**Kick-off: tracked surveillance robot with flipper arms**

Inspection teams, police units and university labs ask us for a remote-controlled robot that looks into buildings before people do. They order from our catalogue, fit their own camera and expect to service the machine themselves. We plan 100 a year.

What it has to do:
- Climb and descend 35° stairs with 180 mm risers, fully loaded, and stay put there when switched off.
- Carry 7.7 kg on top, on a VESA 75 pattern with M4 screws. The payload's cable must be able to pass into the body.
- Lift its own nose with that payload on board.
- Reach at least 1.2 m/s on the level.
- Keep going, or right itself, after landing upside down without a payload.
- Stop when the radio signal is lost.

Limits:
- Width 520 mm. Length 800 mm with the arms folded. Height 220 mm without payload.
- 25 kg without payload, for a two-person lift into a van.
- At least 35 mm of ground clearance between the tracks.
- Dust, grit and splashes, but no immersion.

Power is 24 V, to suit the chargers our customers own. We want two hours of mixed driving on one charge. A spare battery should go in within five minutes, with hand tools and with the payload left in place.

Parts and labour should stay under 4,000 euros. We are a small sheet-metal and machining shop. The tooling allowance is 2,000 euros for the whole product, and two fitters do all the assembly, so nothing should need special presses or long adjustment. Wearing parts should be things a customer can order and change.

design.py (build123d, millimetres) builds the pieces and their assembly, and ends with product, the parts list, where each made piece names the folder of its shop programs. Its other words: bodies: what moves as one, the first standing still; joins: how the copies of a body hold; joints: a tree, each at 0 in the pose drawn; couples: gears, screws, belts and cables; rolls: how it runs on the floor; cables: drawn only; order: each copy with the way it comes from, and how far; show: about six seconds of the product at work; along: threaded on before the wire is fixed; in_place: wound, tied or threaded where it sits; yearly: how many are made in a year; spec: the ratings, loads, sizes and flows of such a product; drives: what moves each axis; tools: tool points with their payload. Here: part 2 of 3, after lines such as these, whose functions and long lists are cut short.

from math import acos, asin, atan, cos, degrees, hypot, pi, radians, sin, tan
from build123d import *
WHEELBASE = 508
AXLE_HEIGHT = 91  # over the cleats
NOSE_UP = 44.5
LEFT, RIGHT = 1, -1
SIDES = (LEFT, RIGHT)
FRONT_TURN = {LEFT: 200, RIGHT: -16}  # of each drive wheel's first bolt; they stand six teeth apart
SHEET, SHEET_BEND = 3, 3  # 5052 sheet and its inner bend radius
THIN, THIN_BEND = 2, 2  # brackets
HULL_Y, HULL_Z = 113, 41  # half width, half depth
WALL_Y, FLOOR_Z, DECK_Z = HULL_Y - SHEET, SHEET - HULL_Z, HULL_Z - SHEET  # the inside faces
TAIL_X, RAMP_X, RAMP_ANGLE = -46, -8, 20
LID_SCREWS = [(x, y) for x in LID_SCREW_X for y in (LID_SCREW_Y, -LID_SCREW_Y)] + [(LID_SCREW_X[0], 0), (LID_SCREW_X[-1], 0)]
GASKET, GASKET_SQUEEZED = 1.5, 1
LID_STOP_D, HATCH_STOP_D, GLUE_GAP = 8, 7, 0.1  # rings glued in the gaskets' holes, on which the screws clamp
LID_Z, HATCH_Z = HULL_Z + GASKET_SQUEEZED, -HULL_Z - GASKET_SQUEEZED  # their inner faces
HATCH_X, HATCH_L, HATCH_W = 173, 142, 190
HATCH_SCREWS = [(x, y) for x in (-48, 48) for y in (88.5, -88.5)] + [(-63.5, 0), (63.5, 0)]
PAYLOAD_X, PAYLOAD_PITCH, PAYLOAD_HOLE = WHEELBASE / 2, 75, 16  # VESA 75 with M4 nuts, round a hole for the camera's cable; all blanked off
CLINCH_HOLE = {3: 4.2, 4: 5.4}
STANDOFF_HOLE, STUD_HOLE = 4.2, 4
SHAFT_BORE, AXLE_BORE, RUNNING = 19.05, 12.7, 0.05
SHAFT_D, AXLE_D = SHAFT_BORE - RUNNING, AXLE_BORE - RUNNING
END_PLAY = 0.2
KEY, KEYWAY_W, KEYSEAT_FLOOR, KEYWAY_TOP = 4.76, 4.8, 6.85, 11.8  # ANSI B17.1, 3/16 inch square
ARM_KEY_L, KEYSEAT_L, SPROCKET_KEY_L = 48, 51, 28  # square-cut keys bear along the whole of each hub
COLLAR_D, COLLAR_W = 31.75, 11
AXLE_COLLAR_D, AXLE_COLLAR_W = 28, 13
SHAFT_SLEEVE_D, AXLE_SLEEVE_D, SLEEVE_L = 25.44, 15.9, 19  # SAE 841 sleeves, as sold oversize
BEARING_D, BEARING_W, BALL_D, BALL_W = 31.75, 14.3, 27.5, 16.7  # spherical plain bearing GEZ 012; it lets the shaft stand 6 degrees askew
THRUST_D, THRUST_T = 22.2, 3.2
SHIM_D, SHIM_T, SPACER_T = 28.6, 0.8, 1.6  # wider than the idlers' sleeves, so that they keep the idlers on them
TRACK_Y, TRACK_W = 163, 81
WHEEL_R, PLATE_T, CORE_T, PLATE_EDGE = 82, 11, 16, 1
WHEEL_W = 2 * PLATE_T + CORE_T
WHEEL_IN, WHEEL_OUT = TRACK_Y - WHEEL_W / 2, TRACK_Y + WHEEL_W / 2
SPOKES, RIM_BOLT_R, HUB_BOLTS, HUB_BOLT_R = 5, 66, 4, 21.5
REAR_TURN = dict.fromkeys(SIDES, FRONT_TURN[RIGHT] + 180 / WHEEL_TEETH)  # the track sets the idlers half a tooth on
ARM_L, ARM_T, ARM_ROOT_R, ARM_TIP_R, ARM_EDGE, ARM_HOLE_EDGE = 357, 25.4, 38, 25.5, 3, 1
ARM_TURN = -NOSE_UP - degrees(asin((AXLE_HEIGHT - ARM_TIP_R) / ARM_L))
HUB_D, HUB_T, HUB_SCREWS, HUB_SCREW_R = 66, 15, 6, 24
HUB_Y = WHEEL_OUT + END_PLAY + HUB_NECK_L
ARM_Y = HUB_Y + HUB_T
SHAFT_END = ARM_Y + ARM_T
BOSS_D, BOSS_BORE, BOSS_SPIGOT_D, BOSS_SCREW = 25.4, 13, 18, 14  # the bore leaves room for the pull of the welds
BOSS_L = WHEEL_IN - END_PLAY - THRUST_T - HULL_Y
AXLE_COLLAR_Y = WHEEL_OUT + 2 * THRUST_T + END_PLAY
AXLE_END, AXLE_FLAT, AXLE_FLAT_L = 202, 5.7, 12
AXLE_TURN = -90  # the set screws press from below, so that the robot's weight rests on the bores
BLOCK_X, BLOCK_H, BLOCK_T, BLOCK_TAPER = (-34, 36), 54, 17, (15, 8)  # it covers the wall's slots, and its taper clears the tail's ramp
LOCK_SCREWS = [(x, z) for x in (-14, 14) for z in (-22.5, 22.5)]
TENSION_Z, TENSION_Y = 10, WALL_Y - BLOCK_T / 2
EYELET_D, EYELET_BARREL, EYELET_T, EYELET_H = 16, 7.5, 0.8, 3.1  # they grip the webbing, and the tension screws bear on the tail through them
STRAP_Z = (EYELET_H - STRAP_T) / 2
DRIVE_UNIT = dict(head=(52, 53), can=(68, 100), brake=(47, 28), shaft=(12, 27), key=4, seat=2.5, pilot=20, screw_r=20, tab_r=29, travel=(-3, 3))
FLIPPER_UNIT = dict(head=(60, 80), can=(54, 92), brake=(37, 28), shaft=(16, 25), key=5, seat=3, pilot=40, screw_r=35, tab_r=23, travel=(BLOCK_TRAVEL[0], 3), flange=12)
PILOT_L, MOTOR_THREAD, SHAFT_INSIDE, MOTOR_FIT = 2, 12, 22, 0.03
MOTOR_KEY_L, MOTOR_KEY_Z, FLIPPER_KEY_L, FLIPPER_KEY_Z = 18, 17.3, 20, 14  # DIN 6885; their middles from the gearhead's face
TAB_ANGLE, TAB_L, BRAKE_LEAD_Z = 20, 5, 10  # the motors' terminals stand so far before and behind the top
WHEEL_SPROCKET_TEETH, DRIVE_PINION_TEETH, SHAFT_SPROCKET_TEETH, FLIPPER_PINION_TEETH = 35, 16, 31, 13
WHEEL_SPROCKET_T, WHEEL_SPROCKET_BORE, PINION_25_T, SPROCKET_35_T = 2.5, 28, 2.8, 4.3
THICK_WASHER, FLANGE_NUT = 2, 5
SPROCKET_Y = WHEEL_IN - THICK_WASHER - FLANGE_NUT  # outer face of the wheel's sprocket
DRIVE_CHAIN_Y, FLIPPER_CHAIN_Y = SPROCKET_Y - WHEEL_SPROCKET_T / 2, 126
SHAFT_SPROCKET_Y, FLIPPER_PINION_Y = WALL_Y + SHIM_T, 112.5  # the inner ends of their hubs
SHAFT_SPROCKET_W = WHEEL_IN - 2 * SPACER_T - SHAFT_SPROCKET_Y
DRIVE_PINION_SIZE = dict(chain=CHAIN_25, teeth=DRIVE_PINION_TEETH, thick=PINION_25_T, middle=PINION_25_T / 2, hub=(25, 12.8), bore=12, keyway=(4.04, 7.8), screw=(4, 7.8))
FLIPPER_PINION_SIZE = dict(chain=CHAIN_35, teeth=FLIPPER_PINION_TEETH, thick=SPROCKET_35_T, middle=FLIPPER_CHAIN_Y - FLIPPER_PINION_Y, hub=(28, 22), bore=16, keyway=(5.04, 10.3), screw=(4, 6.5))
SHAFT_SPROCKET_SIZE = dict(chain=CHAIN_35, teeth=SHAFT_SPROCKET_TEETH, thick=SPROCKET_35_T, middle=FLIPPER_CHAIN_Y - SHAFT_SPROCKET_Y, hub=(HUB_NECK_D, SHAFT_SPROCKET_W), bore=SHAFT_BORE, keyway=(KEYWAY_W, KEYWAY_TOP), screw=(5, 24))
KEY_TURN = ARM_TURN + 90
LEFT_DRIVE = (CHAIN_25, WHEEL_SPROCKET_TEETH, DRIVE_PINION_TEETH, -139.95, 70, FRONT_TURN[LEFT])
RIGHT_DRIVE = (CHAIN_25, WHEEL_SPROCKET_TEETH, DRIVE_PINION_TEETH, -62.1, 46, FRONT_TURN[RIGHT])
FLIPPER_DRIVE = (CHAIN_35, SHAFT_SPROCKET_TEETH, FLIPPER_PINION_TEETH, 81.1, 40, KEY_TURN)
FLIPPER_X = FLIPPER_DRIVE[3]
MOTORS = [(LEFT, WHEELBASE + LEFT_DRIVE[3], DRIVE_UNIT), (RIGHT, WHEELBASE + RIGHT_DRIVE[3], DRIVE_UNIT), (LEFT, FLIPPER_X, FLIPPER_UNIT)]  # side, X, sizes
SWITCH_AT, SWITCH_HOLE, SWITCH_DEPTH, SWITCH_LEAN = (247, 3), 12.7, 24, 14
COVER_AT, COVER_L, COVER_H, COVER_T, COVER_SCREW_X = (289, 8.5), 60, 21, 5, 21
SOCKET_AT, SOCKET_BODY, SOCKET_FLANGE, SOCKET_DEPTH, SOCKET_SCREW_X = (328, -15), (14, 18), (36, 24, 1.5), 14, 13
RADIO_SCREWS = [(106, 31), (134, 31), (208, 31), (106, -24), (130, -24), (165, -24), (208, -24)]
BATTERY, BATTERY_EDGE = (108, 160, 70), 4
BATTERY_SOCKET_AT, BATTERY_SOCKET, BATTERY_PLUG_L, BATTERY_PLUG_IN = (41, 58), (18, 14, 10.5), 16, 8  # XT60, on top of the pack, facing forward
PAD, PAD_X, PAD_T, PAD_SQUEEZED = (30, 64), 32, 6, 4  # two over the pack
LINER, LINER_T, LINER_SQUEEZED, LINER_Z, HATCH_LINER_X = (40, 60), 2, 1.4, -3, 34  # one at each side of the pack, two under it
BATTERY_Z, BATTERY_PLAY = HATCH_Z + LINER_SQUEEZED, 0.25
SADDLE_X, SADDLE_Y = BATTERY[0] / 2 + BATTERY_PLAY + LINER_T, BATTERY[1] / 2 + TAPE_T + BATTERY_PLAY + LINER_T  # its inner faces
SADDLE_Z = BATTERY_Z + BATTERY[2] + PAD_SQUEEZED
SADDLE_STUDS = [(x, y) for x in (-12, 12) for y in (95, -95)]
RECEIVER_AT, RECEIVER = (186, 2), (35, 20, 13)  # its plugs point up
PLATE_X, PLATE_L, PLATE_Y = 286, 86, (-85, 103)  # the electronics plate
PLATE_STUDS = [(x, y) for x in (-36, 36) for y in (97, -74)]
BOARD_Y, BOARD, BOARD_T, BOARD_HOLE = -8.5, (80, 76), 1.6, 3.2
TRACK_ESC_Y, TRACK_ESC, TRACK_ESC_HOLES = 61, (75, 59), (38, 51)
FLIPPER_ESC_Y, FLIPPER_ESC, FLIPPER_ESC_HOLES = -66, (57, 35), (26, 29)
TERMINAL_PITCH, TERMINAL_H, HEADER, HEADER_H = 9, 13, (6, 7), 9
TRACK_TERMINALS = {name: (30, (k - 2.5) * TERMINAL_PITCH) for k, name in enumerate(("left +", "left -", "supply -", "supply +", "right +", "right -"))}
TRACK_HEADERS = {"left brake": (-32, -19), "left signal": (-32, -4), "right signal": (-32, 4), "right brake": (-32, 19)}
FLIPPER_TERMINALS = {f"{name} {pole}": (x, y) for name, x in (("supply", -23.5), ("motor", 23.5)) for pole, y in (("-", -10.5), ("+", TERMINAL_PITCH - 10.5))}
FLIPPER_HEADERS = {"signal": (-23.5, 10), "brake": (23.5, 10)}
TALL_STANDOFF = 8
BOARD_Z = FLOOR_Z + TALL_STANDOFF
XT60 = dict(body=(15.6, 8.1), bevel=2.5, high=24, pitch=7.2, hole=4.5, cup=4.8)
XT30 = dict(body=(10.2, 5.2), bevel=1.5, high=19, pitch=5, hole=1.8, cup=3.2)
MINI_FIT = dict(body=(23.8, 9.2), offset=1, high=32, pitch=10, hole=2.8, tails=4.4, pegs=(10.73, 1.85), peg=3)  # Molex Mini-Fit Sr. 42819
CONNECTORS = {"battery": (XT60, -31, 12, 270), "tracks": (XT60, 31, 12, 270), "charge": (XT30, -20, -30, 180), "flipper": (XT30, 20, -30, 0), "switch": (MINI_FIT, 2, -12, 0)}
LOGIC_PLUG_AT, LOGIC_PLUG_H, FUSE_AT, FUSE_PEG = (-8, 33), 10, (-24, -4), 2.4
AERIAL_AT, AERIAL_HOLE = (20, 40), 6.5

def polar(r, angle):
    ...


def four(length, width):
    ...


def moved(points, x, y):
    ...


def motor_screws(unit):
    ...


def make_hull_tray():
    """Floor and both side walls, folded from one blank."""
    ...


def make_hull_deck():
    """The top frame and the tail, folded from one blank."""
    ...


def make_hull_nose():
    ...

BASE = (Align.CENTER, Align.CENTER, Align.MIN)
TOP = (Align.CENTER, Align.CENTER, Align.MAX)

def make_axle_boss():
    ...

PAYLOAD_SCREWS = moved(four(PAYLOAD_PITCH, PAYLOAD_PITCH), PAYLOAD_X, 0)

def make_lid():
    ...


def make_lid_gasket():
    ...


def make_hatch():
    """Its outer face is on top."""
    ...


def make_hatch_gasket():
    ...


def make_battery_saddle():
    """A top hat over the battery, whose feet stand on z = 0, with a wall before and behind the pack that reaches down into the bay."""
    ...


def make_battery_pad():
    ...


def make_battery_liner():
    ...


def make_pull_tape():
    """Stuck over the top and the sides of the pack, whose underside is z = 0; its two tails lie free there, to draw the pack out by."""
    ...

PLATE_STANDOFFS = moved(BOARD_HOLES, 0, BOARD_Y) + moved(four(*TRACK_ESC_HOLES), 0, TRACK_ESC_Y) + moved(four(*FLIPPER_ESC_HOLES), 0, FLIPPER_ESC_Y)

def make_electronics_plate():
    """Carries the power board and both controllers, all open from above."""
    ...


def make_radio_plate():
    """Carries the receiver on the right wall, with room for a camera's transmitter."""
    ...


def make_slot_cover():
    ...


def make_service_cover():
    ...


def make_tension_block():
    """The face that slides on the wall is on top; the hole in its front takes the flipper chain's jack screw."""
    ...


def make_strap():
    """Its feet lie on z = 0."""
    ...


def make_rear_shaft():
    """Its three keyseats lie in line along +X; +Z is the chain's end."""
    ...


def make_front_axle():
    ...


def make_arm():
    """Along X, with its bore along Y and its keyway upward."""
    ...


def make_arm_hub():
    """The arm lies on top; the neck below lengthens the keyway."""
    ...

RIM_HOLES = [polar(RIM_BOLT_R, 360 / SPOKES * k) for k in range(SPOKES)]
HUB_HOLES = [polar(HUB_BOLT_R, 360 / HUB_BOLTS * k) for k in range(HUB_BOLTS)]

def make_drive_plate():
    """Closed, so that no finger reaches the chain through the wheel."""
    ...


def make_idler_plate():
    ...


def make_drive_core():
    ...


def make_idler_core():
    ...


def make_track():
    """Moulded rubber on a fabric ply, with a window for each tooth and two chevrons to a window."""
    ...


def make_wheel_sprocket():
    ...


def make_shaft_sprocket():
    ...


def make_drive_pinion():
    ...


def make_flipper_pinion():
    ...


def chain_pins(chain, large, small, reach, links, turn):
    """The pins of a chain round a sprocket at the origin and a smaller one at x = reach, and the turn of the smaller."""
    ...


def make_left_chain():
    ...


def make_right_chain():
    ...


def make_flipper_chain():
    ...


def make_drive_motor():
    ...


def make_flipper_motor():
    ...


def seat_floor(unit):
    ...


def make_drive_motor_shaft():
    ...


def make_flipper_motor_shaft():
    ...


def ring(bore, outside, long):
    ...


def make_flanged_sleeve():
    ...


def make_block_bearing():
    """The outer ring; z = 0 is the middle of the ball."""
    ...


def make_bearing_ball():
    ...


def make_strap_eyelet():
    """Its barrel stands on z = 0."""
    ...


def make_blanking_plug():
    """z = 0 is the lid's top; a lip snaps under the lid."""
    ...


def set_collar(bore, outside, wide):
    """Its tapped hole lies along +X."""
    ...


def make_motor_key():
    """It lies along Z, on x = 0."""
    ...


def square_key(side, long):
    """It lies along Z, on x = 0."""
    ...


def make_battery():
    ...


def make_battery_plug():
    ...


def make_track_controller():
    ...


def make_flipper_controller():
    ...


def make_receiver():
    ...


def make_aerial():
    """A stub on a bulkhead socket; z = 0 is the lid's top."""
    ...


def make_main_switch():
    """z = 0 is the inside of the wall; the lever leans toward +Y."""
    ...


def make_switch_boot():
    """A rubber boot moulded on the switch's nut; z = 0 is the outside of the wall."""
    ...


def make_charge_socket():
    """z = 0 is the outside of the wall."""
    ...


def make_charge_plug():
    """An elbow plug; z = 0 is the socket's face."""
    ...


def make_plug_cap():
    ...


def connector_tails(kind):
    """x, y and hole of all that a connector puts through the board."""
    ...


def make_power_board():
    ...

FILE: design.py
def connector(kind):
    """With the lead's plug in; pin 1 lies at -X, where an XT60 or XT30 is bevelled."""
    with BuildPart() as pair:
        with BuildSketch() as outline:
            with Locations((0, kind.get("offset", 0))):
                Rectangle(*kind["body"])
            if "bevel" in kind:
                chamfer(outline.vertices().group_by(Axis.X)[0], kind["bevel"])
        extrude(amount=kind["high"] - 3)
        with GridLocations(kind["pitch"], 0, 2, 1):
            Cylinder(kind.get("cup", 6) / 2, kind["high"], align=BASE)
        for x, y, hole in connector_tails(kind):
            with Locations((x, y)):
                Cylinder(hole / 2 - 0.1, 3, align=TOP)
    return pair.part


def make_logic_connector():
    with BuildPart() as connector:
        Box(7.4, 5.8, 7, align=BASE)
        Box(5.7, 4.2, LOGIC_PLUG_H, align=BASE)
    return connector.part


# ======== Screws and nuts

BUTTON = {3: (5.7, 1.65, 2), 4: (7.6, 2.2, 2.5), 5: (9.5, 2.75, 3)}  # head, height, key
HEXAGON = {4: (7, 2.8, 3.2, 5), 5: (8, 3.5, 4.7, 6.2)}  # flats, bolt head, nut, locknut
CLINCH = {3: (6.3, 1.5), 4: (7.9, 2)}


def button_screw(d, long):
    head, high, key = BUTTON[d]
    with BuildPart() as screw:
        with BuildSketch(Plane.XZ):
            with BuildLine():
                Polyline((0.2 * head, high), (0, high), (0, -long), (d / 2, -long), (d / 2, 0), (head / 2, 0), (head / 2, 0.15 * high))
                RadiusArc((head / 2, 0.15 * high), (0.2 * head, high), -0.6 * head)
            make_face()
        revolve(axis=Axis.Z)
        with BuildSketch(Plane.XY.offset(high)):
            RegularPolygon(key / 2, 6, major_radius=False)
        extrude(amount=-0.6 * high, mode=Mode.SUBTRACT)
    return screw.part


def countersunk_screw(d, long):
    head = 2.24 * d
    with BuildPart() as screw:
        Cone(d / 2, head / 2, (head - d) / 2, align=TOP)
        Cylinder(d / 2, long, align=TOP)
        with BuildSketch():
            RegularPolygon(d / 3, 6, major_radius=False)
        extrude(amount=-0.4 * d, mode=Mode.SUBTRACT)
    return screw.part


def hex_bolt(d, long):
    with BuildPart() as bolt:
        with BuildSketch():
            RegularPolygon(HEXAGON[d][0] / 2, 6, major_radius=False)
        extrude(amount=HEXAGON[d][1])
        Cylinder(d / 2, long, align=TOP)
    return bolt.part


def set_screw(d, long):
    with BuildPart() as screw:
        Cylinder(d / 2, long, align=TOP)
        chamfer(screw.edges().sort_by(Axis.Z)[0], d / 10)
        with BuildSketch():
            RegularPolygon(d / 4, 6, major_radius=False)
        extrude(amount=-0.39 * min(long, 10), mode=Mode.SUBTRACT)
    return screw.part


def nut(d, flats, high, round_d=0, round_high=0):
    """A hexagon, with a collar or flange if one is given."""
    with BuildPart() as part:
        with BuildSketch():
            RegularPolygon(flats / 2, 6, major_radius=False)
        extrude(amount=high)
        if round_d:
            Cylinder(round_d / 2, round_high, align=BASE)
        Hole(d / 2)
    return part.part


def locknut(d):
    flats, _, high, overall = HEXAGON[d]
    return nut(d, flats, high, 0.9 * flats, overall)


def clinch_nut(d):
    with BuildPart() as part:
        Cylinder(CLINCH[d][0] / 2, CLINCH[d][1], align=BASE)
        Cylinder(CLINCH_HOLE[d] / 2, 0.9, align=TOP)
        Hole(d / 2)
    return part.part


def make_stud():
    with BuildPart() as stud:
        Cylinder(STUD_HOLE / 2, 12, align=BASE)
        chamfer(stud.edges().sort_by(Axis.Z)[-1], 0.45)
    return stud.part


# ======== Places

HULL = Pos(0, 0, AXLE_HEIGHT) * Rot(0, 0, -90) * Rot(0, -NOSE_UP, 0)
OUT, IN = 1, -1


def upright(x, y, z, turn=0):
    return HULL * Pos(x, y, z) * Rot(0, 0, turn)


def inverted(x, y, z):
    return HULL * Pos(x, y, z) * Rot(180, 0, 0)


def across(side, x, y, z=0, turn=0, way=OUT):
    """At y from the middle on that side: Z points out of the hull or into it, X is turned up from forward."""
    return HULL * Plane((x, side * y, z), x_dir=(cos(radians(turn)), 0, sin(radians(turn))), z_dir=(0, side * way, 0)).location


def side_view(x, y, turn=0):
    """X forward, Y up and Z to the right."""
    return across(RIGHT, x, -y, 0, turn)


def radial(tip, long):
    """A set screw along +X with its tip at that radius."""
    return Pos(tip + long, 0, 0) * Rot(0, 90, 0)


def hub_set_screw(size, shaft, long):
    """In a sprocket's hub, with its tip on the shaft."""
    return Pos(0, 0, size["screw"][1]) * Rot(0, 0, 90) * radial(shaft / 2, long)


def point(x, y, z):
    return list((HULL * Pos(x, y, z)).position)


def way(x, y, z):
    return list(Vector(point(x, y, z)) - HULL.position)


def wheel_plates(x, turn):
    return [across(side, x, TRACK_Y + face * CORE_T / 2, 0, turn[side], face) for side in SIDES for face in (IN, OUT)]


def wheel_bolts(x, turn, holes, y, face):
    return [across(side, x, y, 0, turn[side], face) * Pos(a, side * face * b) for side in SIDES for a, b in holes]


PINION_TURNS = [chain_pins(*drive)[1] for drive in (LEFT_DRIVE, RIGHT_DRIVE, FLIPPER_DRIVE)]
GEARMOTORS = [across(side, x, WALL_Y, 0, 180 * (side == LEFT)) for side, x, _ in MOTORS]
MOTOR_SHAFTS = [across(side, x, WALL_Y, 0, turn) for (side, x, _), turn in zip(MOTORS, PINION_TURNS)]
DRIVE_PINIONS = [across(side, x, DRIVE_CHAIN_Y + PINION_25_T / 2, 0, turn, IN) for (side, x, _), turn in zip(MOTORS[:2], PINION_TURNS)]
FLIPPER_PINION = across(LEFT, FLIPPER_X, FLIPPER_PINION_Y, 0, PINION_TURNS[2])
DRIVE_SCREWS = [across(side, x + a, HULL_Y, b) for side, x, unit in MOTORS[:2] for a, b in motor_screws(unit)]
FLIPPER_SCREWS = [across(LEFT, FLIPPER_X + a, HULL_Y + THIN, b) for a, b in motor_screws(FLIPPER_UNIT)]
REAR_SHAFT = across(LEFT, 0, 0, 0, KEY_TURN)
SHAFT_SPROCKET = REAR_SHAFT * Pos(0, 0, SHAFT_SPROCKET_Y)
BOSSES = [across(side, WHEELBASE, HULL_Y, 0, AXLE_TURN) for side in SIDES]
BLOCKS = [across(side, 0, WALL_Y) for side in SIDES]
JACK = HULL * Plane((0, TENSION_Y, 0), x_dir=(0, 0, 1), z_dir=(1, 0, 0)).location  # its screw's head bears on the flipper gearhead's flange and takes the chain's pull
HUBS = [across(side, 0, HUB_Y + HUB_T / 2, 0, KEY_TURN) for side in SIDES]
ARMS = [HULL * Pos(0, side * (ARM_Y + ARM_T / 2), 0) * Rot(0, -ARM_TURN, 0) for side in SIDES]
AXLE_COLLARS = [across(side, WHEELBASE, AXLE_COLLAR_Y + AXLE_COLLAR_W / 2, 0, 90) for side in SIDES]
INNER_SPACER_Y = WALL_Y - BALL_W - SPACER_T
COLLARS = [across(side, 0, y + COLLAR_W / 2, 0, 90) for side, y in (
    (LEFT, INNER_SPACER_Y - COLLAR_W), (RIGHT, INNER_SPACER_Y - COLLAR_W),  # inside the blocks
    *[(RIGHT, WALL_Y + k * COLLAR_W) for k in range(3)],  # from the block to the idler; on the left the sprocket's hub stands there
)]
TAIL = HULL * Plane((TAIL_X, 0, 0), x_dir=(0, 1, 0), z_dir=(-1, 0, 0)).location
EYELETS = [TAIL * Pos(x, y) for x, y in four(2 * TENSION_Y, 2 * TENSION_Z)]
LINER_TURNS = {0: SADDLE_X, 90: SADDLE_Y, 180: SADDLE_X, 270: SADDLE_Y}  # each wall of the saddle, and how far out it stands
LINERS = [upright(HATCH_X, 0, LINER_Z, turn) * Plane((reach, 0, 0), x_dir=(0, 1, 0), z_dir=(-1, 0, 0)).location for turn, reach in LINER_TURNS.items()]
LINERS += [upright(HATCH_X + side * HATCH_LINER_X, 0, HATCH_Z) for side in SIDES]
PLUG_X, PLUG_Y, PLUG_Z = HATCH_X + BATTERY_SOCKET_AT[0], BATTERY_SOCKET_AT[1], BATTERY_Z + BATTERY[2] + BATTERY_SOCKET[2] / 2
POWER_BOARD = upright(PLATE_X, BOARD_Y, BOARD_Z)
ON_BOARD = {name: POWER_BOARD * Pos(x, y, BOARD_T) * Rot(0, 0, turn) for name, (_, x, y, turn) in CONNECTORS.items()}
FLIPPER_ESC_TURN = 180  # its supply and signal face forward, its motor and brake outputs aft
SOCKET = across(RIGHT, SOCKET_AT[0], HULL_Y, SOCKET_AT[1])
COVER_SCREWS = moved([(-COVER_SCREW_X, 0), (COVER_SCREW_X, 0)], *COVER_AT)
SOCKET_SCREWS = moved([(-SOCKET_SCREW_X, 0), (SOCKET_SCREW_X, 0)], *SOCKET_AT)

if __name__ == "__main__":
    drive_plate, idler_plate, drive_core, idler_core = make_drive_plate(), make_idler_plate(), make_drive_core(), make_idler_core()
    track, arm, hub, boss, block = make_track(), make_arm(), make_arm_hub(), make_axle_boss(), make_tension_block()
    wheel_sprocket, drive_pinion, drive_motor, drive_shaft = make_wheel_sprocket(), make_drive_pinion(), make_drive_motor(), make_drive_motor_shaft()
    collar, axle_collar = set_collar(SHAFT_BORE, COLLAR_D, COLLAR_W), set_collar(AXLE_BORE, AXLE_COLLAR_D, AXLE_COLLAR_W)
    sleeve, flanged_sleeve, thrust_washer = ring(AXLE_BORE, AXLE_SLEEVE_D, SLEEVE_L), make_flanged_sleeve(), ring(AXLE_BORE + 0.1, THRUST_D, THRUST_T)
    bearing, ball, idler_sleeve = make_block_bearing(), make_bearing_ball(), ring(SHAFT_BORE, SHAFT_SLEEVE_D, WHEEL_W)
    shim, spacer = ring(SHAFT_BORE + 0.1, SHIM_D, SHIM_T), ring(SHAFT_BORE + 0.1, SHIM_D, SPACER_T)
    arm_key, motor_key = square_key(KEY, ARM_KEY_L), make_motor_key()
    pad, liner, eyelet, eyelet_washer = make_battery_pad(), make_battery_liner(), make_strap_eyelet(), ring(EYELET_BARREL - 0.04, EYELET_D, EYELET_T)
    washer_4, washer_5, thick_washer = ring(4.3, 9, 0.8), ring(5.3, 10, 1), ring(5.3, 12, THICK_WASHER)
    locknut_4, locknut_5, flange_nut = locknut(4), locknut(5), nut(5, 8, FLANGE_NUT, 11.8, 1)
    lid_stop, hatch_stop = ring(4.1, LID_STOP_D, GASKET_SQUEEZED), ring(3.1, HATCH_STOP_D, GASKET_SQUEEZED)
    clinch_3, clinch_4, stud = clinch_nut(3), clinch_nut(4), make_stud()
    tall_standoff, blanking_screw = ring(3, STANDOFF_HOLE, TALL_STANDOFF), button_screw(4, 6)
    wheel_screw, sprocket_bolt, hub_screw = button_screw(5, 45), button_screw(5, 55), button_screw(5, 40)
    motor_screw, tension_screw, lock_screw = hex_bolt(5, 12), button_screw(5, 25), hex_bolt(4, 14)  # a spanner reaches the hexagons behind the chains
    lid_screw, hatch_screw, m3x6, m3x8, m3x10 = button_screw(4, 10), countersunk_screw(3, 10), button_screw(3, 6), button_screw(3, 8), button_screw(3, 10)
    m4x6_set, m5x6_set, m6x6_set, m6x20_set, m6x25_set = set_screw(4, 6), set_screw(5, 6), set_screw(6, 6), set_screw(6, 20), set_screw(6, 25)
    xt60, xt30 = connector(XT60), connector(XT30)
    key_top = KEYSEAT_FLOOR + KEY

    assembly = Compound(children=[
        HULL * make_hull_tray(),  # Hull tray-1
        HULL * make_hull_deck(),  # Hull deck-1
        HULL * make_hull_nose(),  # Hull nose-1
        *[place * boss for place in BOSSES],  # Axle boss
        upright(0, 0, LID_Z) * make_lid(),  # Lid-1
        upright(0, 0, HULL_Z) * make_lid_gasket(),  # Lid gasket-1
        *[upright(x, y, HULL_Z) * lid_stop for x, y in LID_SCREWS],  # Lid stop
        *[inverted(x, y, DECK_Z) * clinch_4 for x, y in LID_SCREWS],  # Lid nut
        *[upright(x, y, LID_Z + SHEET) * lid_screw for x, y in LID_SCREWS],  # Lid screw
        *[inverted(x, y, LID_Z) * clinch_4 for x, y in PAYLOAD_SCREWS],  # Payload nut
        *[upright(x, y, LID_Z + SHEET) * blanking_screw for x, y in PAYLOAD_SCREWS],  # Blanking screw
        upright(PAYLOAD_X, 0, LID_Z + SHEET) * make_blanking_plug(),  # Blanking plug-1
        inverted(HATCH_X, 0, HATCH_Z) * make_hatch(),  # Hatch-1
        inverted(HATCH_X, 0, -HULL_Z) * make_hatch_gasket(),  # Hatch gasket-1
        *[inverted(HATCH_X + x, y, -HULL_Z) * hatch_stop for x, y in HATCH_SCREWS],  # Hatch stop
        *[upright(HATCH_X + x, y, FLOOR_Z) * clinch_3 for x, y in HATCH_SCREWS],  # Hatch nut
        *[inverted(HATCH_X + x, y, HATCH_Z - SHEET) * hatch_screw for x, y in HATCH_SCREWS],  # Hatch screw
        *[upright(x, y, -HULL_Z) * stud for x, y in moved(SADDLE_STUDS, HATCH_X, 0) + moved(PLATE_STUDS, PLATE_X, 0)],  # Floor stud
        *[upright(x, y, FLOOR_Z + THIN) * locknut_4 for x, y in moved(SADDLE_STUDS, HATCH_X, 0) + moved(PLATE_STUDS, PLATE_X, 0)],  # Stud nut
        upright(HATCH_X, 0, FLOOR_Z) * make_battery_saddle(),  # Battery saddle-1
        *[inverted(HATCH_X + side * PAD_X, 0, SADDLE_Z) * pad for side in SIDES],  # Battery pad
        *[place * liner for place in LINERS],  # Battery liner
        upright(HATCH_X, 0, BATTERY_Z) * make_battery(),  # Battery-1
        upright(HATCH_X, 0, BATTERY_Z) * make_pull_tape(),  # Pull tape-1
        upright(PLUG_X - BATTERY_PLUG_IN + BATTERY_PLUG_L / 2, PLUG_Y, PLUG_Z, 90) * make_battery_plug(),  # Battery plug-1

        *[place * drive_motor for place in GEARMOTORS[:2]],  # Drive motor
        GEARMOTORS[2] * make_flipper_motor(),  # Flipper motor-1
        *[place * drive_shaft for place in MOTOR_SHAFTS[:2]],  # Drive motor shaft
        MOTOR_SHAFTS[2] * make_flipper_motor_shaft(),  # Flipper motor shaft-1
        *[place * washer_5 for place in DRIVE_SCREWS],  # Motor washer
        across(LEFT, FLIPPER_X, HULL_Y) * make_slot_cover(),  # Slot cover-1
        *[place * motor_screw for place in [place * Pos(0, 0, 1) for place in DRIVE_SCREWS] + FLIPPER_SCREWS],  # Motor screw
        *[place * Pos(seat_floor(DRIVE_UNIT), 0, MOTOR_KEY_Z) * motor_key for place in MOTOR_SHAFTS[:2]],  # Motor key
        MOTOR_SHAFTS[2] * Pos(seat_floor(FLIPPER_UNIT), 0, FLIPPER_KEY_Z) * square_key(FLIPPER_UNIT["key"], FLIPPER_KEY_L),  # Flipper motor key-1
        *[place * drive_pinion for place in DRIVE_PINIONS],  # Drive pinion
        *[place * hub_set_screw(DRIVE_PINION_SIZE, DRIVE_UNIT["shaft"][0] - MOTOR_FIT, 6) * m4x6_set for place in DRIVE_PINIONS],  # Drive pinion screw
        FLIPPER_PINION * make_flipper_pinion(),  # Flipper pinion-1
        FLIPPER_PINION * hub_set_screw(FLIPPER_PINION_SIZE, FLIPPER_UNIT["shaft"][0] - MOTOR_FIT, 6) * set_screw(4, 6),  # Flipper pinion screw-1
        side_view(WHEELBASE, DRIVE_CHAIN_Y) * make_left_chain(),  # Left chain-1
        side_view(WHEELBASE, -DRIVE_CHAIN_Y) * make_right_chain(),  # Right chain-1
        side_view(0, FLIPPER_CHAIN_Y) * make_flipper_chain(),  # Flipper chain-1

        *[place * block for place in BLOCKS],  # Tension block
        *[place * Pos(0, 0, -BALL_W / 2) * bearing for place in BLOCKS],  # Block bearing
        *[place * Pos(0, 0, -BALL_W / 2) * ball for place in BLOCKS],  # Bearing ball
        JACK * Pos(0, 0, FLIPPER_X - FLIPPER_UNIT["head"][0] / 2 - HEXAGON[5][1]) * hex_bolt(5, 20),  # Jack screw-1
        JACK * Pos(0, 0, BLOCK_X[1]) * nut(5, 8, 2.5),  # Jack nut-1
        *[across(side, x, HULL_Y, z) * washer_4 for side in SIDES for x, z in LOCK_SCREWS],  # Lock washer
        *[across(side, x, HULL_Y + 0.8, z) * lock_screw for side in SIDES for x, z in LOCK_SCREWS],  # Lock screw
        TAIL * Pos(0, 0, STRAP_Z) * make_strap(),  # Strap-1
        *[place * eyelet for place in EYELETS],  # Strap eyelet
        *[place * eyelet_washer for place in EYELETS],  # Eyelet washer
        *[place * Pos(0, 0, EYELET_H) * washer_5 for place in EYELETS],  # Tension washer
        *[place * Pos(0, 0, EYELET_H + 1) * tension_screw for place in EYELETS],  # Tension screw

        REAR_SHAFT * make_rear_shaft(),  # Rear shaft-1
        *[place * collar for place in COLLARS],  # Shaft collar
        *[place * radial(SHAFT_D / 2, 6) * m6x6_set for place in COLLARS],  # Collar screw
        *[place * shim for place in (across(RIGHT, 0, WALL_Y + 3 * COLLAR_W), across(LEFT, 0, WALL_Y))],  # Bronze washer
        SHAFT_SPROCKET * make_shaft_sprocket(),  # Shaft sprocket-1
        SHAFT_SPROCKET * Pos(KEYSEAT_FLOOR, 0, SHAFT_SPROCKET_W / 2) * square_key(KEY, SPROCKET_KEY_L),  # Sprocket key-1
        SHAFT_SPROCKET * hub_set_screw(SHAFT_SPROCKET_SIZE, SHAFT_D, 6) * m5x6_set,  # Sprocket screw-1
        *[across(side, 0, y) * spacer for side, y in ((LEFT, INNER_SPACER_Y), (RIGHT, INNER_SPACER_Y), (LEFT, WHEEL_IN - 2 * SPACER_T), (LEFT, WHEEL_IN - SPACER_T))],  # Spacer bearing
        *[place * arm for place in ARMS],  # Arm
        *[place * hub for place in HUBS],  # Arm hub
        *[place * Pos(*polar(HUB_SCREW_R, 90 + 360 / HUB_SCREWS * k), -HUB_T / 2) * Rot(180, 0, 0) * hub_screw for place in HUBS for k in range(HUB_SCREWS)],  # Hub screw
        *[across(side, 0, SHAFT_END - END_PLAY - ARM_KEY_L / 2, 0, KEY_TURN) * Pos(KEYSEAT_FLOOR, 0, 0) * arm_key for side in SIDES],  # Arm key
        *[place * radial(key_top, 20) * m6x20_set for place in HUBS],  # Hub set screw
        *[place * Rot(0, turn, 0) * radial(tip, 25) * m6x25_set for place in ARMS for turn, tip in ((-90, key_top), (90, SHAFT_D / 2))],  # Arm set screw

        across(LEFT, WHEELBASE, 0, 0, AXLE_TURN) * make_front_axle(),  # Front axle-1
        *[place * Pos(0, 0, BOSS_SCREW) * radial(AXLE_FLAT, 6) * m5x6_set for place in BOSSES],  # Boss screw
        *[across(side, WHEELBASE, y) * thrust_washer for y in (HULL_Y + BOSS_L, AXLE_COLLAR_Y - THRUST_T) for side in SIDES],  # Thrust washer
        *[place * axle_collar for place in AXLE_COLLARS],  # Axle collar
        *[place * radial(AXLE_D / 2, 6) * m6x6_set for place in AXLE_COLLARS],  # Axle collar screw

        *[place * drive_plate for place in wheel_plates(WHEELBASE, FRONT_TURN)],  # Drive plate
        *[across(side, WHEELBASE, TRACK_Y - CORE_T / 2, 0, FRONT_TURN[side]) * drive_core for side in SIDES],  # Drive core
        *[across(side, WHEELBASE, WHEEL_IN) * sleeve for side in SIDES],  # Plain sleeve
        *[across(side, WHEELBASE, WHEEL_OUT) * flanged_sleeve for side in SIDES],  # Flanged sleeve
        *[place * wheel_screw for place in wheel_bolts(WHEELBASE, FRONT_TURN, RIM_HOLES, WHEEL_IN, IN)],  # Rim screw
        *[place * locknut_5 for place in wheel_bolts(WHEELBASE, FRONT_TURN, RIM_HOLES, WHEEL_OUT, OUT)],  # Rim nut
        *[place * sprocket_bolt for place in wheel_bolts(WHEELBASE, FRONT_TURN, HUB_HOLES, SPROCKET_Y - WHEEL_SPROCKET_T, IN)],  # Sprocket bolt
        *[place * thick_washer for place in wheel_bolts(WHEELBASE, FRONT_TURN, HUB_HOLES, WHEEL_IN, IN)],  # Sprocket washer
        *[place * flange_nut for place in wheel_bolts(WHEELBASE, FRONT_TURN, HUB_HOLES, WHEEL_IN - THICK_WASHER, IN)],  # Flange nut
        *[across(side, WHEELBASE, SPROCKET_Y, 0, FRONT_TURN[side], IN) * wheel_sprocket for side in SIDES],  # Wheel sprocket
        *[place * washer_5 for place in wheel_bolts(WHEELBASE, FRONT_TURN, HUB_HOLES, WHEEL_OUT, OUT)],  # Wheel washer
        *[place * locknut_5 for place in wheel_bolts(WHEELBASE, FRONT_TURN, HUB_HOLES, WHEEL_OUT + 1, OUT)],  # Sprocket nut

        *[place * idler_plate for place in wheel_plates(0, REAR_TURN)],  # Idler plate
        *[across(side, 0, TRACK_Y - CORE_T / 2, 0, REAR_TURN[side]) * idler_core for side in SIDES],  # Idler core
        *[across(side, 0, WHEEL_IN) * idler_sleeve for side in SIDES],  # Idler sleeve
        *[place * wheel_screw for place in wheel_bolts(0, REAR_TURN, RIM_HOLES + HUB_HOLES, WHEEL_OUT, OUT)],  # Idler screw
        *[place * locknut_5 for place in wheel_bolts(0, REAR_TURN, RIM_HOLES + HUB_HOLES, WHEEL_IN, IN)],  # Idler nut
        *[side_view(0, side * TRACK_Y) * track for side in SIDES],  # Track

        upright(PLATE_X, 0, FLOOR_Z) * make_electronics_plate(),  # Electronics plate-1
        *[upright(PLATE_X + x, y, FLOOR_Z) * tall_standoff for x, y in PLATE_STANDOFFS],  # Tall standoff
        POWER_BOARD * make_power_board(),  # Power board-1
        ON_BOARD["battery"] * xt60,  # Battery connector-1
        ON_BOARD["tracks"] * xt60,  # Power connector-1
        ON_BOARD["charge"] * xt30,  # Charge connector-1
        ON_BOARD["flipper"] * xt30,  # Flipper connector-1
        ON_BOARD["switch"] * connector(MINI_FIT),  # Switch connector-1
        POWER_BOARD * Pos(*LOGIC_PLUG_AT, BOARD_T) * make_logic_connector(),  # Logic connector-1
        upright(PLATE_X, TRACK_ESC_Y, BOARD_Z) * make_track_controller(),  # Track controller-1
        upright(PLATE_X, FLIPPER_ESC_Y, BOARD_Z, FLIPPER_ESC_TURN) * make_flipper_controller(),  # Flipper controller-1
        *[upright(PLATE_X + x, y, BOARD_Z + BOARD_T) * m3x6 for x, y in PLATE_STANDOFFS],  # Board screw
        across(RIGHT, 0, WALL_Y - THIN) * make_radio_plate(),  # Radio plate-1
        *[across(RIGHT, x, WALL_Y - THIN, z, way=IN) * clinch_3 for x, z in RADIO_SCREWS],  # Radio plate nut
        *[across(RIGHT, x, HULL_Y, z) * m3x8 for x, z in RADIO_SCREWS],  # Radio plate screw
        across(RIGHT, RECEIVER_AT[0], WALL_Y - THIN, RECEIVER_AT[1], way=IN) * make_receiver(),  # Receiver-1
        upright(*AERIAL_AT, LID_Z + SHEET) * make_aerial(),  # Aerial-1
        inverted(*AERIAL_AT, LID_Z) * nut(6, 10, 3.2),  # Aerial nut-1
        across(RIGHT, SWITCH_AT[0], WALL_Y, SWITCH_AT[1]) * make_main_switch(),  # Main switch-1
        across(RIGHT, SWITCH_AT[0], HULL_Y, SWITCH_AT[1]) * make_switch_boot(),  # Switch boot-1
        across(RIGHT, COVER_AT[0], HULL_Y, COVER_AT[1]) * make_service_cover(),  # Service cover-1
        *[across(RIGHT, x, HULL_Y + COVER_T, z) * m3x10 for x, z in COVER_SCREWS],  # Cover screw
        *[across(RIGHT, x, WALL_Y, z, way=IN) * clinch_3 for x, z in COVER_SCREWS + SOCKET_SCREWS],  # Wall nut
        SOCKET * make_charge_socket(),  # Charge socket-1
        *[across(RIGHT, x, HULL_Y + SOCKET_FLANGE[2], z) * m3x8 for x, z in SOCKET_SCREWS],  # Socket screw
        SOCKET * Pos(0, 0, SOCKET_FLANGE[2]) * make_charge_plug(),  # Charge plug-1
        SOCKET * Pos(-25.5, 0.5, SOCKET_FLANGE[2] + 5.5) * make_plug_cap(),  # Plug cap-1
    ])


# ======== The product


def copies(name, first, last=None):
    return [f"{name}-{n}" for n in range(first, (last or first) + 1)]


def share(n, **counts):
    """The n-th set (from 1) of pieces of which each set has that many."""
    return [c for name, each in counts.items() for c in copies(name.replace("_", " "), each * (n - 1) + 1, each * n)]


def made(name, material, finish, *threads, **more):
    return {name: {"folder": name.lower().replace(" ", "_"), "material": material, "finish": finish, **({"threads": list(threads)} if threads else {}), **more}}


def thread(d, pitch, start, end, male=False):
    return {"male": male, "d": d, "pitch": pitch, "from": list(start), "to": list(end)}

def bought(what, material, finish, grams, *threads, **more):
    return {"bought": what, "material": material, "finish": finish, "grams": grams, **({"threads": list(threads)} if threads else {}), **more}


def put(names, direction, travel):
    return {"put": names, "from": way(*direction), "travel": travel}


def put_along(names, *moves):
    return {"put": names, "path": [way(*move) for move in moves]}


def put_radially(name, place, travel=30):
    """From along the X axis of that place."""
    return {"put": [name], "from": list(Plane(place).x_dir), "travel": travel}


UP, DOWN, FORE, AFT = (0, 0, 1), (0, 0, -1), (1, 0, 0), (-1, 0, 0)
NAMES = {1: "left", 2: "right"}
OUTWARD = {1: (0, LEFT, 0), 2: (0, RIGHT, 0)}
INWARD = {1: OUTWARD[2], 2: OUTWARD[1]}


def drive_wheel_steps(n):
    inner, outer = share(n, Drive_plate=2)
    sprocket = [
        {"put": share(n, Wheel_sprocket=1)},
        put(share(n, Sprocket_bolt=HUB_BOLTS), INWARD[n], 70),
        put(share(n, Flange_nut=HUB_BOLTS), OUTWARD[n], 60),
        put(share(n, Sprocket_washer=HUB_BOLTS), OUTWARD[n], 60),
    ]
    return [
        {"put": [inner]},
        put(share(n, Drive_core=1), OUTWARD[n], 30),
        put([outer], OUTWARD[n], 30),
        put(share(n, Plain_sleeve=1), INWARD[n], 35),  # the sleeves centre the loose layers
        put(share(n, Flanged_sleeve=1), OUTWARD[n], 35),
        put(share(n, Rim_screw=SPOKES), INWARD[n], 60),
        put(share(n, Rim_nut=SPOKES), OUTWARD[n], 20),
        {"group": f"sprocket {n}", "steps": sprocket},
        put([f"@sprocket {n}"], INWARD[n], 60),
        put(share(n, Wheel_washer=HUB_BOLTS), OUTWARD[n], 20),
        put(share(n, Sprocket_nut=HUB_BOLTS), OUTWARD[n], 20),
    ]


def idler_steps(n):
    inner, outer = share(n, Idler_plate=2)
    return [
        {"put": [inner]},
        put(share(n, Idler_core=1), OUTWARD[n], 30),
        put([outer], OUTWARD[n], 30),
        put(share(n, Idler_sleeve=1), OUTWARD[n], 50),
        put(share(n, Idler_screw=SPOKES + HUB_BOLTS), OUTWARD[n], 60),
        put(share(n, Idler_nut=SPOKES + HUB_BOLTS), INWARD[n], 20),
    ]


def collar_steps(k, n):
    collar = {"group": f"collar {k}", "steps": [{"put": copies("Shaft collar", k)}, put(copies("Collar screw", k), UP, 15)]}
    return [collar, put([f"@collar {k}"], OUTWARD[n], 130)]


def block_steps(n):
    jack = [{"group": "jack", "steps": [{"put": ["Jack screw-1"]}, put(["Jack nut-1"], AFT, 15)]}, put(["@jack"], FORE, 15)]
    return [{"put": [f"Tension block-{n}"]}, put(share(n, Block_bearing=1, Bearing_ball=1), OUTWARD[n], 30), *(jack if n == 1 else [])]


def swung_in(names, unit, tilt=20, draw=36):
    """A motor that is longer than the hull is wide: it goes in shaft first, and swings down about its flange's upper edge."""
    along = polar(draw, 180 - tilt)
    return {**put_along(names, (0, *along), (0, 0, 90)), "turn": {"at": point(FLIPPER_X, WALL_Y, unit["head"][0] / 2), "axis": way(*AFT), "angle": tilt}}


def lead(d, colour, *corners):
    """A wire through these corners of the hull, each rounded to a radius of 3.3 diameters."""
    corners = [Vector(c) for c in corners]
    runs = [(b - a).normalized() for a, b in zip(corners, corners[1:])]
    marks = [(corners[0], runs[0])]
    for corner, before, after in zip(corners[1:], runs, runs[1:]):
        back = 3.3 * d * tan(radians(before.get_angle(after) / 2))
        marks += [(corner - before * back, before), (corner + after * back, after)]
    marks.append((corners[-1], runs[-1]))
    return {"d": d, "finish": f"{colour} rubber", "through": [["hull", point(*at), way(*run)] for at, run in marks]}


BOARD_TOP = BOARD_Z + BOARD_T


def above(end, z):
    """The corner over a lead's end, then the end."""
    return (*end[:2], z), end


def pin(name, number):
    """The top of pin 1 (minus) or 2 (plus) of a connector on the power board."""
    kind, x, y, turn = CONNECTORS[name]
    a, b = polar((number - 1.5) * kind["pitch"], turn)
    return PLATE_X + x + a, BOARD_Y + y + b, BOARD_TOP + kind["high"]


def on_controller(name, y, turn, terminals, headers):
    at = Vector((terminals | headers)[name]).rotate(Axis.Z, turn)
    return PLATE_X + at.X, y + at.Y, BOARD_TOP + (TERMINAL_H if name in terminals else HEADER_H)


def track_esc(name):
    return on_controller(name, TRACK_ESC_Y, 0, TRACK_TERMINALS, TRACK_HEADERS)


def flipper_esc(name):
    return on_controller(name, FLIPPER_ESC_Y, FLIPPER_ESC_TURN, FLIPPER_TERMINALS, FLIPPER_HEADERS)


def tab(motor, k, clear):
    """The corner that far behind a motor's rear (-1) or front (1) terminal, then the terminal."""
    side, x, unit = MOTORS[motor]
    a, z = polar(unit["tab_r"], 90 - k * TAB_ANGLE)
    return [(x + a, side * (WALL_Y - unit["head"][1] - unit["can"][1] - TAB_L - back), z) for back in (clear, 0)]


def brake(motor, clear):
    """The corner that far behind a brake, then the place where its lead leaves it."""
    side, x, unit = MOTORS[motor]
    return [(x, side * (WALL_Y - unit["head"][1] - unit["can"][1] - unit["brake"][1] - back), BRAKE_LEAD_Z) for back in (clear, 0)]


def channel(k, z):
    """The receiver's k-th plug from the front, then the corner over it."""
    return above((RECEIVER_AT[0] + 14 - 5 * k, RADIO_Y, RECEIVER_AT[1] + RECEIVER[1] / 2), z)[::-1]


POWER, MOTOR_WIRE, SIGNAL, COAX = 3.4, 2.6, 1.8, 1.2  # 2.5 mm2, 1.5 mm2, servo lead or two-core cord, aerial lead
SWITCH_BACK, SOCKET_BACK = SWITCH_DEPTH - WALL_Y, SOCKET_DEPTH - HULL_Y
RADIO_Y = -(WALL_Y - THIN - RECEIVER[2] / 2)
OVER_PACK, OVER_MOTOR, SIGNAL_X = 38.5, 31, 236  # heights of the leads that cross the battery and the left gearhead; the signal leads' lane before the battery
LOGIC_PLUG = (PLATE_X + LOGIC_PLUG_AT[0], BOARD_Y + LOGIC_PLUG_AT[1], BOARD_TOP + LOGIC_PLUG_H)

DRIVE_MOTOR = "DC gear motor 24 V 160 W with 52 mm gearhead 12:1, thermal switch and spring-applied brake 0.5 N m; 4.1 N m and 300 rpm at 8.5 A, 6.5 N m at 13 A"
FLIPPER_MOTOR = "DC gear motor 24 V 68 W with 60 mm gearhead 320:1 on taper roller bearings (2.5 kN radial, 80 N m in a shock) and spring-applied brake 0.2 N m; 32 N m and 10.7 rpm at 2.9 A, 42 N m at 3.6 A"
BLOCK_BEARING = "spherical plain bearing GEZ 012, 3/4 x 1-1/4 inch, PTFE lined"
EYELET = "eyelet 5.5 x 16 with toothed washer"
DRIVE_RATIO, FLIPPER_RATIO, CHAIN_YIELD = WHEEL_SPROCKET_TEETH / DRIVE_PINION_TEETH, SHAFT_SPROCKET_TEETH / FLIPPER_PINION_TEETH, 0.95
MOTOR_THREADS, FLIPPER_THREADS = ([thread(5, 0.8, (x, y, 0), (x, y, -MOTOR_THREAD)) for x, y in motor_screws(unit)] for unit in (DRIVE_UNIT, FLIPPER_UNIT))
PINION_THREAD = thread(4, 0.7, *[(0, d / 2, DRIVE_PINION_SIZE["screw"][1]) for d in (DRIVE_PINION_SIZE["hub"][0], DRIVE_PINION_SIZE["bore"])])
BOARD_CONNECTORS = share(1, Battery_connector=1, Power_connector=1, Charge_connector=1, Flipper_connector=1, Switch_connector=1, Logic_connector=1)
ALUMINIUM, GLOSS, STEEL, BRONZE = "aluminium 5052-H32", "#0e0e10 paint", "steel C45", "sintered bronze"
BLACK, DARK_STEEL = "#1b1b1c plastic", "blackened steel"
AXIS = way(0, 1, 0)

product = {
    "name": "Tracked surveillance robot with flipper arms",
    "yearly": 100,
    "pieces": {
        **made("Hull tray", ALUMINIUM, GLOSS),
        **made("Hull deck", ALUMINIUM, GLOSS),
        **made("Hull nose", ALUMINIUM, GLOSS),
        **made("Axle boss", "aluminium 6061-T6", GLOSS, thread(5, 0.8, (BOSS_D / 2, 0, BOSS_SCREW), (BOSS_BORE / 2, 0, BOSS_SCREW))),
        **made("Lid", ALUMINIUM, GLOSS),
        **made("Lid gasket", "foam", "black foam"),
        **made("Hatch", ALUMINIUM, GLOSS),
        **made("Hatch gasket", "foam", "black foam"),
        **made("Battery saddle", ALUMINIUM, "aluminium"),
        **made("Battery pad", "foam", "black foam"),
        **made("Battery liner", "foam", "black foam"),
        **made("Pull tape", "fabric", "black fabric"),
        **made("Slot cover", "stainless steel 304", "stainless steel"),
        **made("Electronics plate", ALUMINIUM, "aluminium"),
        **made("Radio plate", ALUMINIUM, "aluminium"),
        **made("Service cover", "acetal (POM)", BLACK),
        **made("Tension block", "aluminium 6061-T6", "aluminium"),
        **made("Strap", "fabric", "black fabric"),
        **made("Rear shaft", STEEL, "zinc steel"),
        **made("Front axle", "stainless steel 303", "stainless steel"),
        **made("Arm", "HDPE", "#2c2d32 plastic"),
        **made("Arm hub", STEEL, "#232326 paint"),
        **made("Drive plate", "HDPE", BLACK),
        **made("Drive core", "HDPE", BLACK),
        **made("Idler plate", "HDPE", BLACK),
        **made("Idler core", "HDPE", BLACK),
        **made("Wheel sprocket", STEEL, DARK_STEEL),
        **made("Shaft sprocket", STEEL, DARK_STEEL),
        **made("Flipper pinion", STEEL, DARK_STEEL),
        **made("Power board", "FR4", "green"),
        "Track": bought("moulded rubber track belt 81 x 1551, 29 windows", "rubber NR", "#1d1d1f rubber", 780, inside="#70431b rubber"),
        "Left chain": bought("roller chain ANSI #25, 70 links with master link", STEEL, "steel", 62),
        "Right chain": bought("roller chain ANSI #25, 46 links with master link", STEEL, "steel", 41),
        "Flipper chain": bought("roller chain ANSI #35, 40 links with master link", STEEL, DARK_STEEL, 126),
        "Drive pinion": bought("sprocket #25, 16 teeth, bore 12 with keyway", STEEL, DARK_STEEL, 43, PINION_THREAD),
        "Drive motor": bought(DRIVE_MOTOR, STEEL, "zinc steel", 1960, *MOTOR_THREADS),
        "Drive motor shaft": bought(DRIVE_MOTOR, STEEL, "steel", 40),
        "Flipper motor": bought(FLIPPER_MOTOR, STEEL, "zinc steel", 2400, *FLIPPER_THREADS),
        "Flipper motor shaft": bought(FLIPPER_MOTOR, STEEL, "steel", 70),
        "Motor key": bought("parallel key DIN 6885 A 4 x 4 x 18", STEEL, "steel", 2),
        "Flipper motor key": bought("parallel key DIN 6885 B 5 x 5 x 20", STEEL, "steel", 4),
        "Sprocket key": bought("parallel key 3/16 inch square x 28, square ends", STEEL, "steel", 5),
        "Arm key": bought("parallel key 3/16 inch square x 48, square ends, zinc plated", STEEL, "zinc steel", 9),
        "Shaft collar": bought("set collar 3/4 x 1-1/4 x 7/16 inch, black oxide", "stainless steel 303", DARK_STEEL, 42, thread(6, 1, (COLLAR_D / 2, 0, 0), (SHAFT_BORE / 2, 0, 0))),
        "Axle collar": bought("set collar 1/2 inch, 28 x 13, black oxide", "stainless steel 303", DARK_STEEL, 48, thread(6, 1, (AXLE_COLLAR_D / 2, 0, 0), (AXLE_BORE / 2, 0, 0))),
        "Block bearing": bought(BLOCK_BEARING, "bearing steel 100Cr6", "steel", 29),
        "Bearing ball": bought(BLOCK_BEARING, "bearing steel 100Cr6", "steel", 30),
        "Strap eyelet": bought(EYELET, "stainless steel 304", DARK_STEEL, 1.5),
        "Eyelet washer": bought(EYELET, "stainless steel 304", DARK_STEEL, 1),
        "Blanking plug": bought("blanking grommet for a 16 mm hole in 3 mm sheet", "rubber EPDM", "black rubber", 1),
        "Idler sleeve": bought("oiled bronze sleeve bush 3/4 x 1 x 1-1/2 inch", BRONZE, "bronze", 56),
        "Plain sleeve": bought("oiled bronze sleeve bush 1/2 x 5/8 x 3/4 inch", BRONZE, "bronze", 9),
        "Flanged sleeve": bought("oiled bronze flanged bush 1/2 x 5/8 x 7/8 inch", BRONZE, "bronze", 15),
        "Thrust washer": bought("bronze thrust washer 1/2 x 7/8 x 1/8 inch", BRONZE, "bronze", 6),
        "Bronze washer": bought("bronze thrust washer 3/4 x 1-1/8 x 1/32 inch", BRONZE, "bronze", 2),
        "Spacer bearing": bought("bronze thrust washer 3/4 x 1-1/8 x 1/16 inch", BRONZE, "bronze", 4),
        "Battery": bought("LiFePO4 battery pack 24 V 9.6 Ah, 25 A steady and 40 A for 30 s, with protection board and thermistor", "PVC", "#2456a6 plastic", 2400),
        "Battery plug": bought("XT60 cable plug, two poles, 60 A", "PA6", "yellow plastic", 4),
        "Track controller": bought("dual motor controller 24 V, 2 x 15 A with timed current limit and two brake outputs, two R/C inputs with failsafe, on heat sink", "FR4", "#d9541e plastic", 65),
        "Flipper controller": bought("motor controller 24 V, 10 A with settable current limit and brake output, R/C input with failsafe, on heat sink", "FR4", "#d9541e plastic", 26),
        "Receiver": bought("radio receiver 2.4 GHz, 6 channels, 5 V 0.3 W", "ABS", BLACK, 12),
        "Aerial": bought("stub aerial 2.4 GHz on a bulkhead socket", "ABS", BLACK, 9, thread(6, 1, (0, 0, 0), (0, 0, -9), True)),
        "Main switch": bought("toggle switch, single pole, 28 V DC 35 A", "bakelite", BLACK, 30, thread(12, 0.75, (0, 0, 0), (0, 0, 9), True)),
        "Switch boot": bought("toggle boot with its M12 nut", "silicone", "black rubber", 4, thread(12, 0.75, (0, 0, 0), (0, 0, 6.5))),
        "Charge socket": bought("panel charge socket, two poles, 30 V 15 A", "PC", BLACK, 9),
        "Charge plug": bought("elbow charge plug, two poles, 30 V 15 A", "PC", "#2f8fd8 plastic", 6),
        "Plug cap": bought("dust cap for the charge plug", "TPE", "#c8323c plastic", 1),
        "Battery connector": bought("XT60 connector pair, 60 A, the male half on the board", "PA6", "yellow plastic", 7),
        "Power connector": bought("XT60 connector pair, 60 A, the female half on the board", "PA6", "yellow plastic", 7),
        "Charge connector": bought("XT30 connector pair, 15 A, the male half on the board", "PA6", "yellow plastic", 2),
        "Flipper connector": bought("XT30 connector pair, 15 A, the female half on the board", "PA6", "yellow plastic", 2),
        "Switch connector": bought("Mini-Fit Sr. connector pair, two poles, 50 A", "PA6", "black plastic", 14),
        "Logic connector": bought("JST XH connector pair, two poles, 3 A", "PA6", "white plastic", 1),
        "Lid stop": bought("shim ring DIN 988 4 x 8 x 1", "stainless steel 304", "stainless steel", 0.3),
        "Hatch stop": bought("shim ring 3.1 x 7 x 1", "stainless steel 304", "stainless steel", 0.2),
        "Flange nut": bought("flange nut DIN 6923 M5", "stainless steel 304", "stainless steel", 2, thread(5, 0.8, (0, 0, 0), (0, 0, FLANGE_NUT))),
        "Sprocket washer": bought("thick washer 5.3 x 12 x 2", "stainless steel 304", "stainless steel", 1),
        **{name: {"bought": size, "finish": "stainless steel"} for name, size in {  # they go through welding and coating with the hull
            "Lid nut": "CLINCH M4", "Hatch nut": "CLINCH M3", "Wall nut": "CLINCH M3",
        }.items()},
        **{name: {"bought": size, "finish": "zinc steel"} for name, size in {
            "Payload nut": "CLINCH M4", "Radio plate nut": "CLINCH M3", "Tall standoff": f"STANDOFF M3x{TALL_STANDOFF}",
            "Stud nut": "ISO10511 M4", "Rim nut": "ISO7040 M5", "Sprocket nut": "ISO7040 M5", "Idler nut": "ISO7040 M5", "Aerial nut": "ISO4035 M6", "Jack nut": "ISO4035 M5",
            "Motor washer": "ISO7089 M5", "Tension washer": "ISO7089 M5", "Wheel washer": "ISO7089 M5", "Lock washer": "ISO7089 M4",
            "Motor screw": "ISO4017 M5x12", "Tension screw": "ISO7380 M5x25", "Hub screw": "ISO7380 M5x40", "Rim screw": "ISO7380 M5x45", "Idler screw": "ISO7380 M5x45",
            "Sprocket bolt": "ISO7380 M5x55", "Lock screw": "ISO4017 M4x14", "Jack screw": "ISO4017 M5x20",
            "Board screw": "ISO7380 M3x6", "Radio plate screw": "ISO7380 M3x8", "Cover screw": "ISO7380 M3x10",
            "Drive pinion screw": "ISO4026 M4x6", "Flipper pinion screw": "ISO4026 M4x6", "Sprocket screw": "ISO4026 M5x6", "Boss screw": "ISO4026 M5x6",
        }.items()},
        **{name: {"bought": size, "finish": DARK_STEEL} for name, size in {
            "Floor stud": "STUD M4x12", "Lid screw": "ISO7380 M4x10", "Blanking screw": "ISO7380 M4x6", "Hatch screw": "ISO10642 M3x10", "Socket screw": "ISO7380 M3x8",
            "Collar screw": "ISO4026 M6x6", "Axle collar screw": "ISO4026 M6x6", "Hub set screw": "ISO4026 M6x20", "Arm set screw": "ISO4026 M6x25",
        }.items()},
    },
    "bodies": {
        "flipper": share(1, Rear_shaft=1, Shaft_collar=len(COLLARS), Collar_screw=len(COLLARS), Bearing_ball=2, Bronze_washer=2, Shaft_sprocket=1, Sprocket_key=1, Sprocket_screw=1, Spacer_bearing=4,
                         Arm=2, Arm_hub=2, Hub_screw=2 * HUB_SCREWS, Arm_key=2, Hub_set_screw=2, Arm_set_screw=4),
        "hull": share(1, Hull_tray=1, Hull_deck=1, Hull_nose=1, Axle_boss=2, Lid=1, Lid_gasket=1, Lid_stop=len(LID_SCREWS), Lid_nut=len(LID_SCREWS), Lid_screw=len(LID_SCREWS),
                      Payload_nut=4, Blanking_screw=4, Blanking_plug=1,
                      Hatch=1, Hatch_gasket=1, Hatch_stop=len(HATCH_SCREWS), Hatch_nut=len(HATCH_SCREWS), Hatch_screw=len(HATCH_SCREWS), Floor_stud=8, Stud_nut=8,
                      Battery_saddle=1, Battery_pad=2, Battery_liner=len(LINERS), Battery=1, Pull_tape=1, Battery_plug=1,
                      Drive_motor=2, Flipper_motor=1, Motor_washer=8, Slot_cover=1, Motor_screw=12, Left_chain=1, Right_chain=1, Flipper_chain=1, Track=2,
                      Tension_block=2, Block_bearing=2, Jack_screw=1, Jack_nut=1, Lock_washer=8, Lock_screw=8, Strap=1, Strap_eyelet=4, Eyelet_washer=4, Tension_washer=4, Tension_screw=4,
                      Front_axle=1, Boss_screw=2, Thrust_washer=4, Axle_collar=2, Axle_collar_screw=2,
                      Electronics_plate=1, Tall_standoff=len(PLATE_STANDOFFS), Board_screw=len(PLATE_STANDOFFS), Power_board=1, Track_controller=1, Flipper_controller=1,
                      Radio_plate=1, Radio_plate_nut=len(RADIO_SCREWS), Radio_plate_screw=len(RADIO_SCREWS), Receiver=1, Aerial=1, Aerial_nut=1,
                      Main_switch=1, Switch_boot=1, Service_cover=1, Cover_screw=2, Wall_nut=4, Charge_socket=1, Socket_screw=2, Charge_plug=1, Plug_cap=1) + BOARD_CONNECTORS,
        **{f"{side} wheel": share(n, Drive_plate=2, Drive_core=1, Plain_sleeve=1, Flanged_sleeve=1, Rim_screw=SPOKES, Rim_nut=SPOKES, Wheel_sprocket=1,
                                  Sprocket_bolt=HUB_BOLTS, Sprocket_washer=HUB_BOLTS, Flange_nut=HUB_BOLTS, Wheel_washer=HUB_BOLTS, Sprocket_nut=HUB_BOLTS) for n, side in NAMES.items()},
        **{f"{side} idler": share(n, Idler_plate=2, Idler_core=1, Idler_sleeve=1, Idler_screw=SPOKES + HUB_BOLTS, Idler_nut=SPOKES + HUB_BOLTS) for n, side in NAMES.items()},
        **{f"{side} motor": share(n, Drive_motor_shaft=1, Motor_key=1, Drive_pinion=1, Drive_pinion_screw=1) for n, side in NAMES.items()},
        "flipper motor": ["Flipper motor shaft-1", "Flipper motor key-1", "Flipper pinion-1", "Flipper pinion screw-1"],
    },
    "joins": [  # every screw without a locknut also takes threadlocker, which seals those in the hull's skin
        *[["Hull tray-1", c, "weld"] for c in ("Hull deck-1", "Hull nose-1", "Axle boss-1", "Axle boss-2")],  # TIG, ground flush
        ["Hull deck-1", "Hull nose-1", "weld"],
        *[[c, "Hull deck-1", "press"] for c in share(1, Lid_nut=len(LID_SCREWS))],
        *[[c, "Hull tray-1", "press"] for c in share(1, Hatch_nut=len(HATCH_SCREWS), Floor_stud=8, Wall_nut=4)],
        *[[c, "Electronics plate-1", "press"] for c in share(1, Tall_standoff=len(PLATE_STANDOFFS))],
        *[[c, "Radio plate-1", "press"] for c in share(1, Radio_plate_nut=len(RADIO_SCREWS))],
        *[[c, "Lid-1", "press"] for c in share(1, Payload_nut=4)],
        ["Blanking plug-1", "Lid-1", "snap"],
        *[[f"Block bearing-{n}", f"Tension block-{n}", "press"] for n in NAMES],
        *[[f"Eyelet washer-{k}", f"Strap eyelet-{k}", "crimp"] for k in range(1, 5)],
        *[[f"Plain sleeve-{n}", f"Drive plate-{2 * n - 1}", "press"] for n in NAMES],
        *[[f"Flanged sleeve-{n}", f"Drive plate-{2 * n}", "press"] for n in NAMES],
        *[[f"Idler sleeve-{n}", c, "press"] for n in NAMES for c in share(n, Idler_plate=2)],
        *[[c, "Power board-1", "solder"] for c in BOARD_CONNECTORS],
        ["Lid gasket-1", "Hull deck-1", "glue"], ["Hatch gasket-1", "Hull tray-1", "glue"], ["Pull tape-1", "Battery-1", "glue"],  # self-adhesive, like pads and liners
        *[[c, "Battery saddle-1", "glue"] for c in share(1, Battery_pad=2, Battery_liner=4)],
        *[[c, "Hatch-1", "glue"] for c in copies("Battery liner", 5, 6)],
        *[[c, "Lid gasket-1", "glue"] for c in share(1, Lid_stop=len(LID_SCREWS))],  # cyanoacrylate round their rims, clear of the threads, keeps the rings when lid or hatch is off
        *[[c, "Hatch gasket-1", "glue"] for c in share(1, Hatch_stop=len(HATCH_SCREWS))],
        ["Receiver-1", "Radio plate-1", "glue"],  # double-sided tape
        ["Charge plug-1", "Charge socket-1", "press"], ["Plug cap-1", "Charge plug-1", "press"], ["Battery plug-1", "Battery-1", "press"],  # pushed on and pulled off by hand
    ],
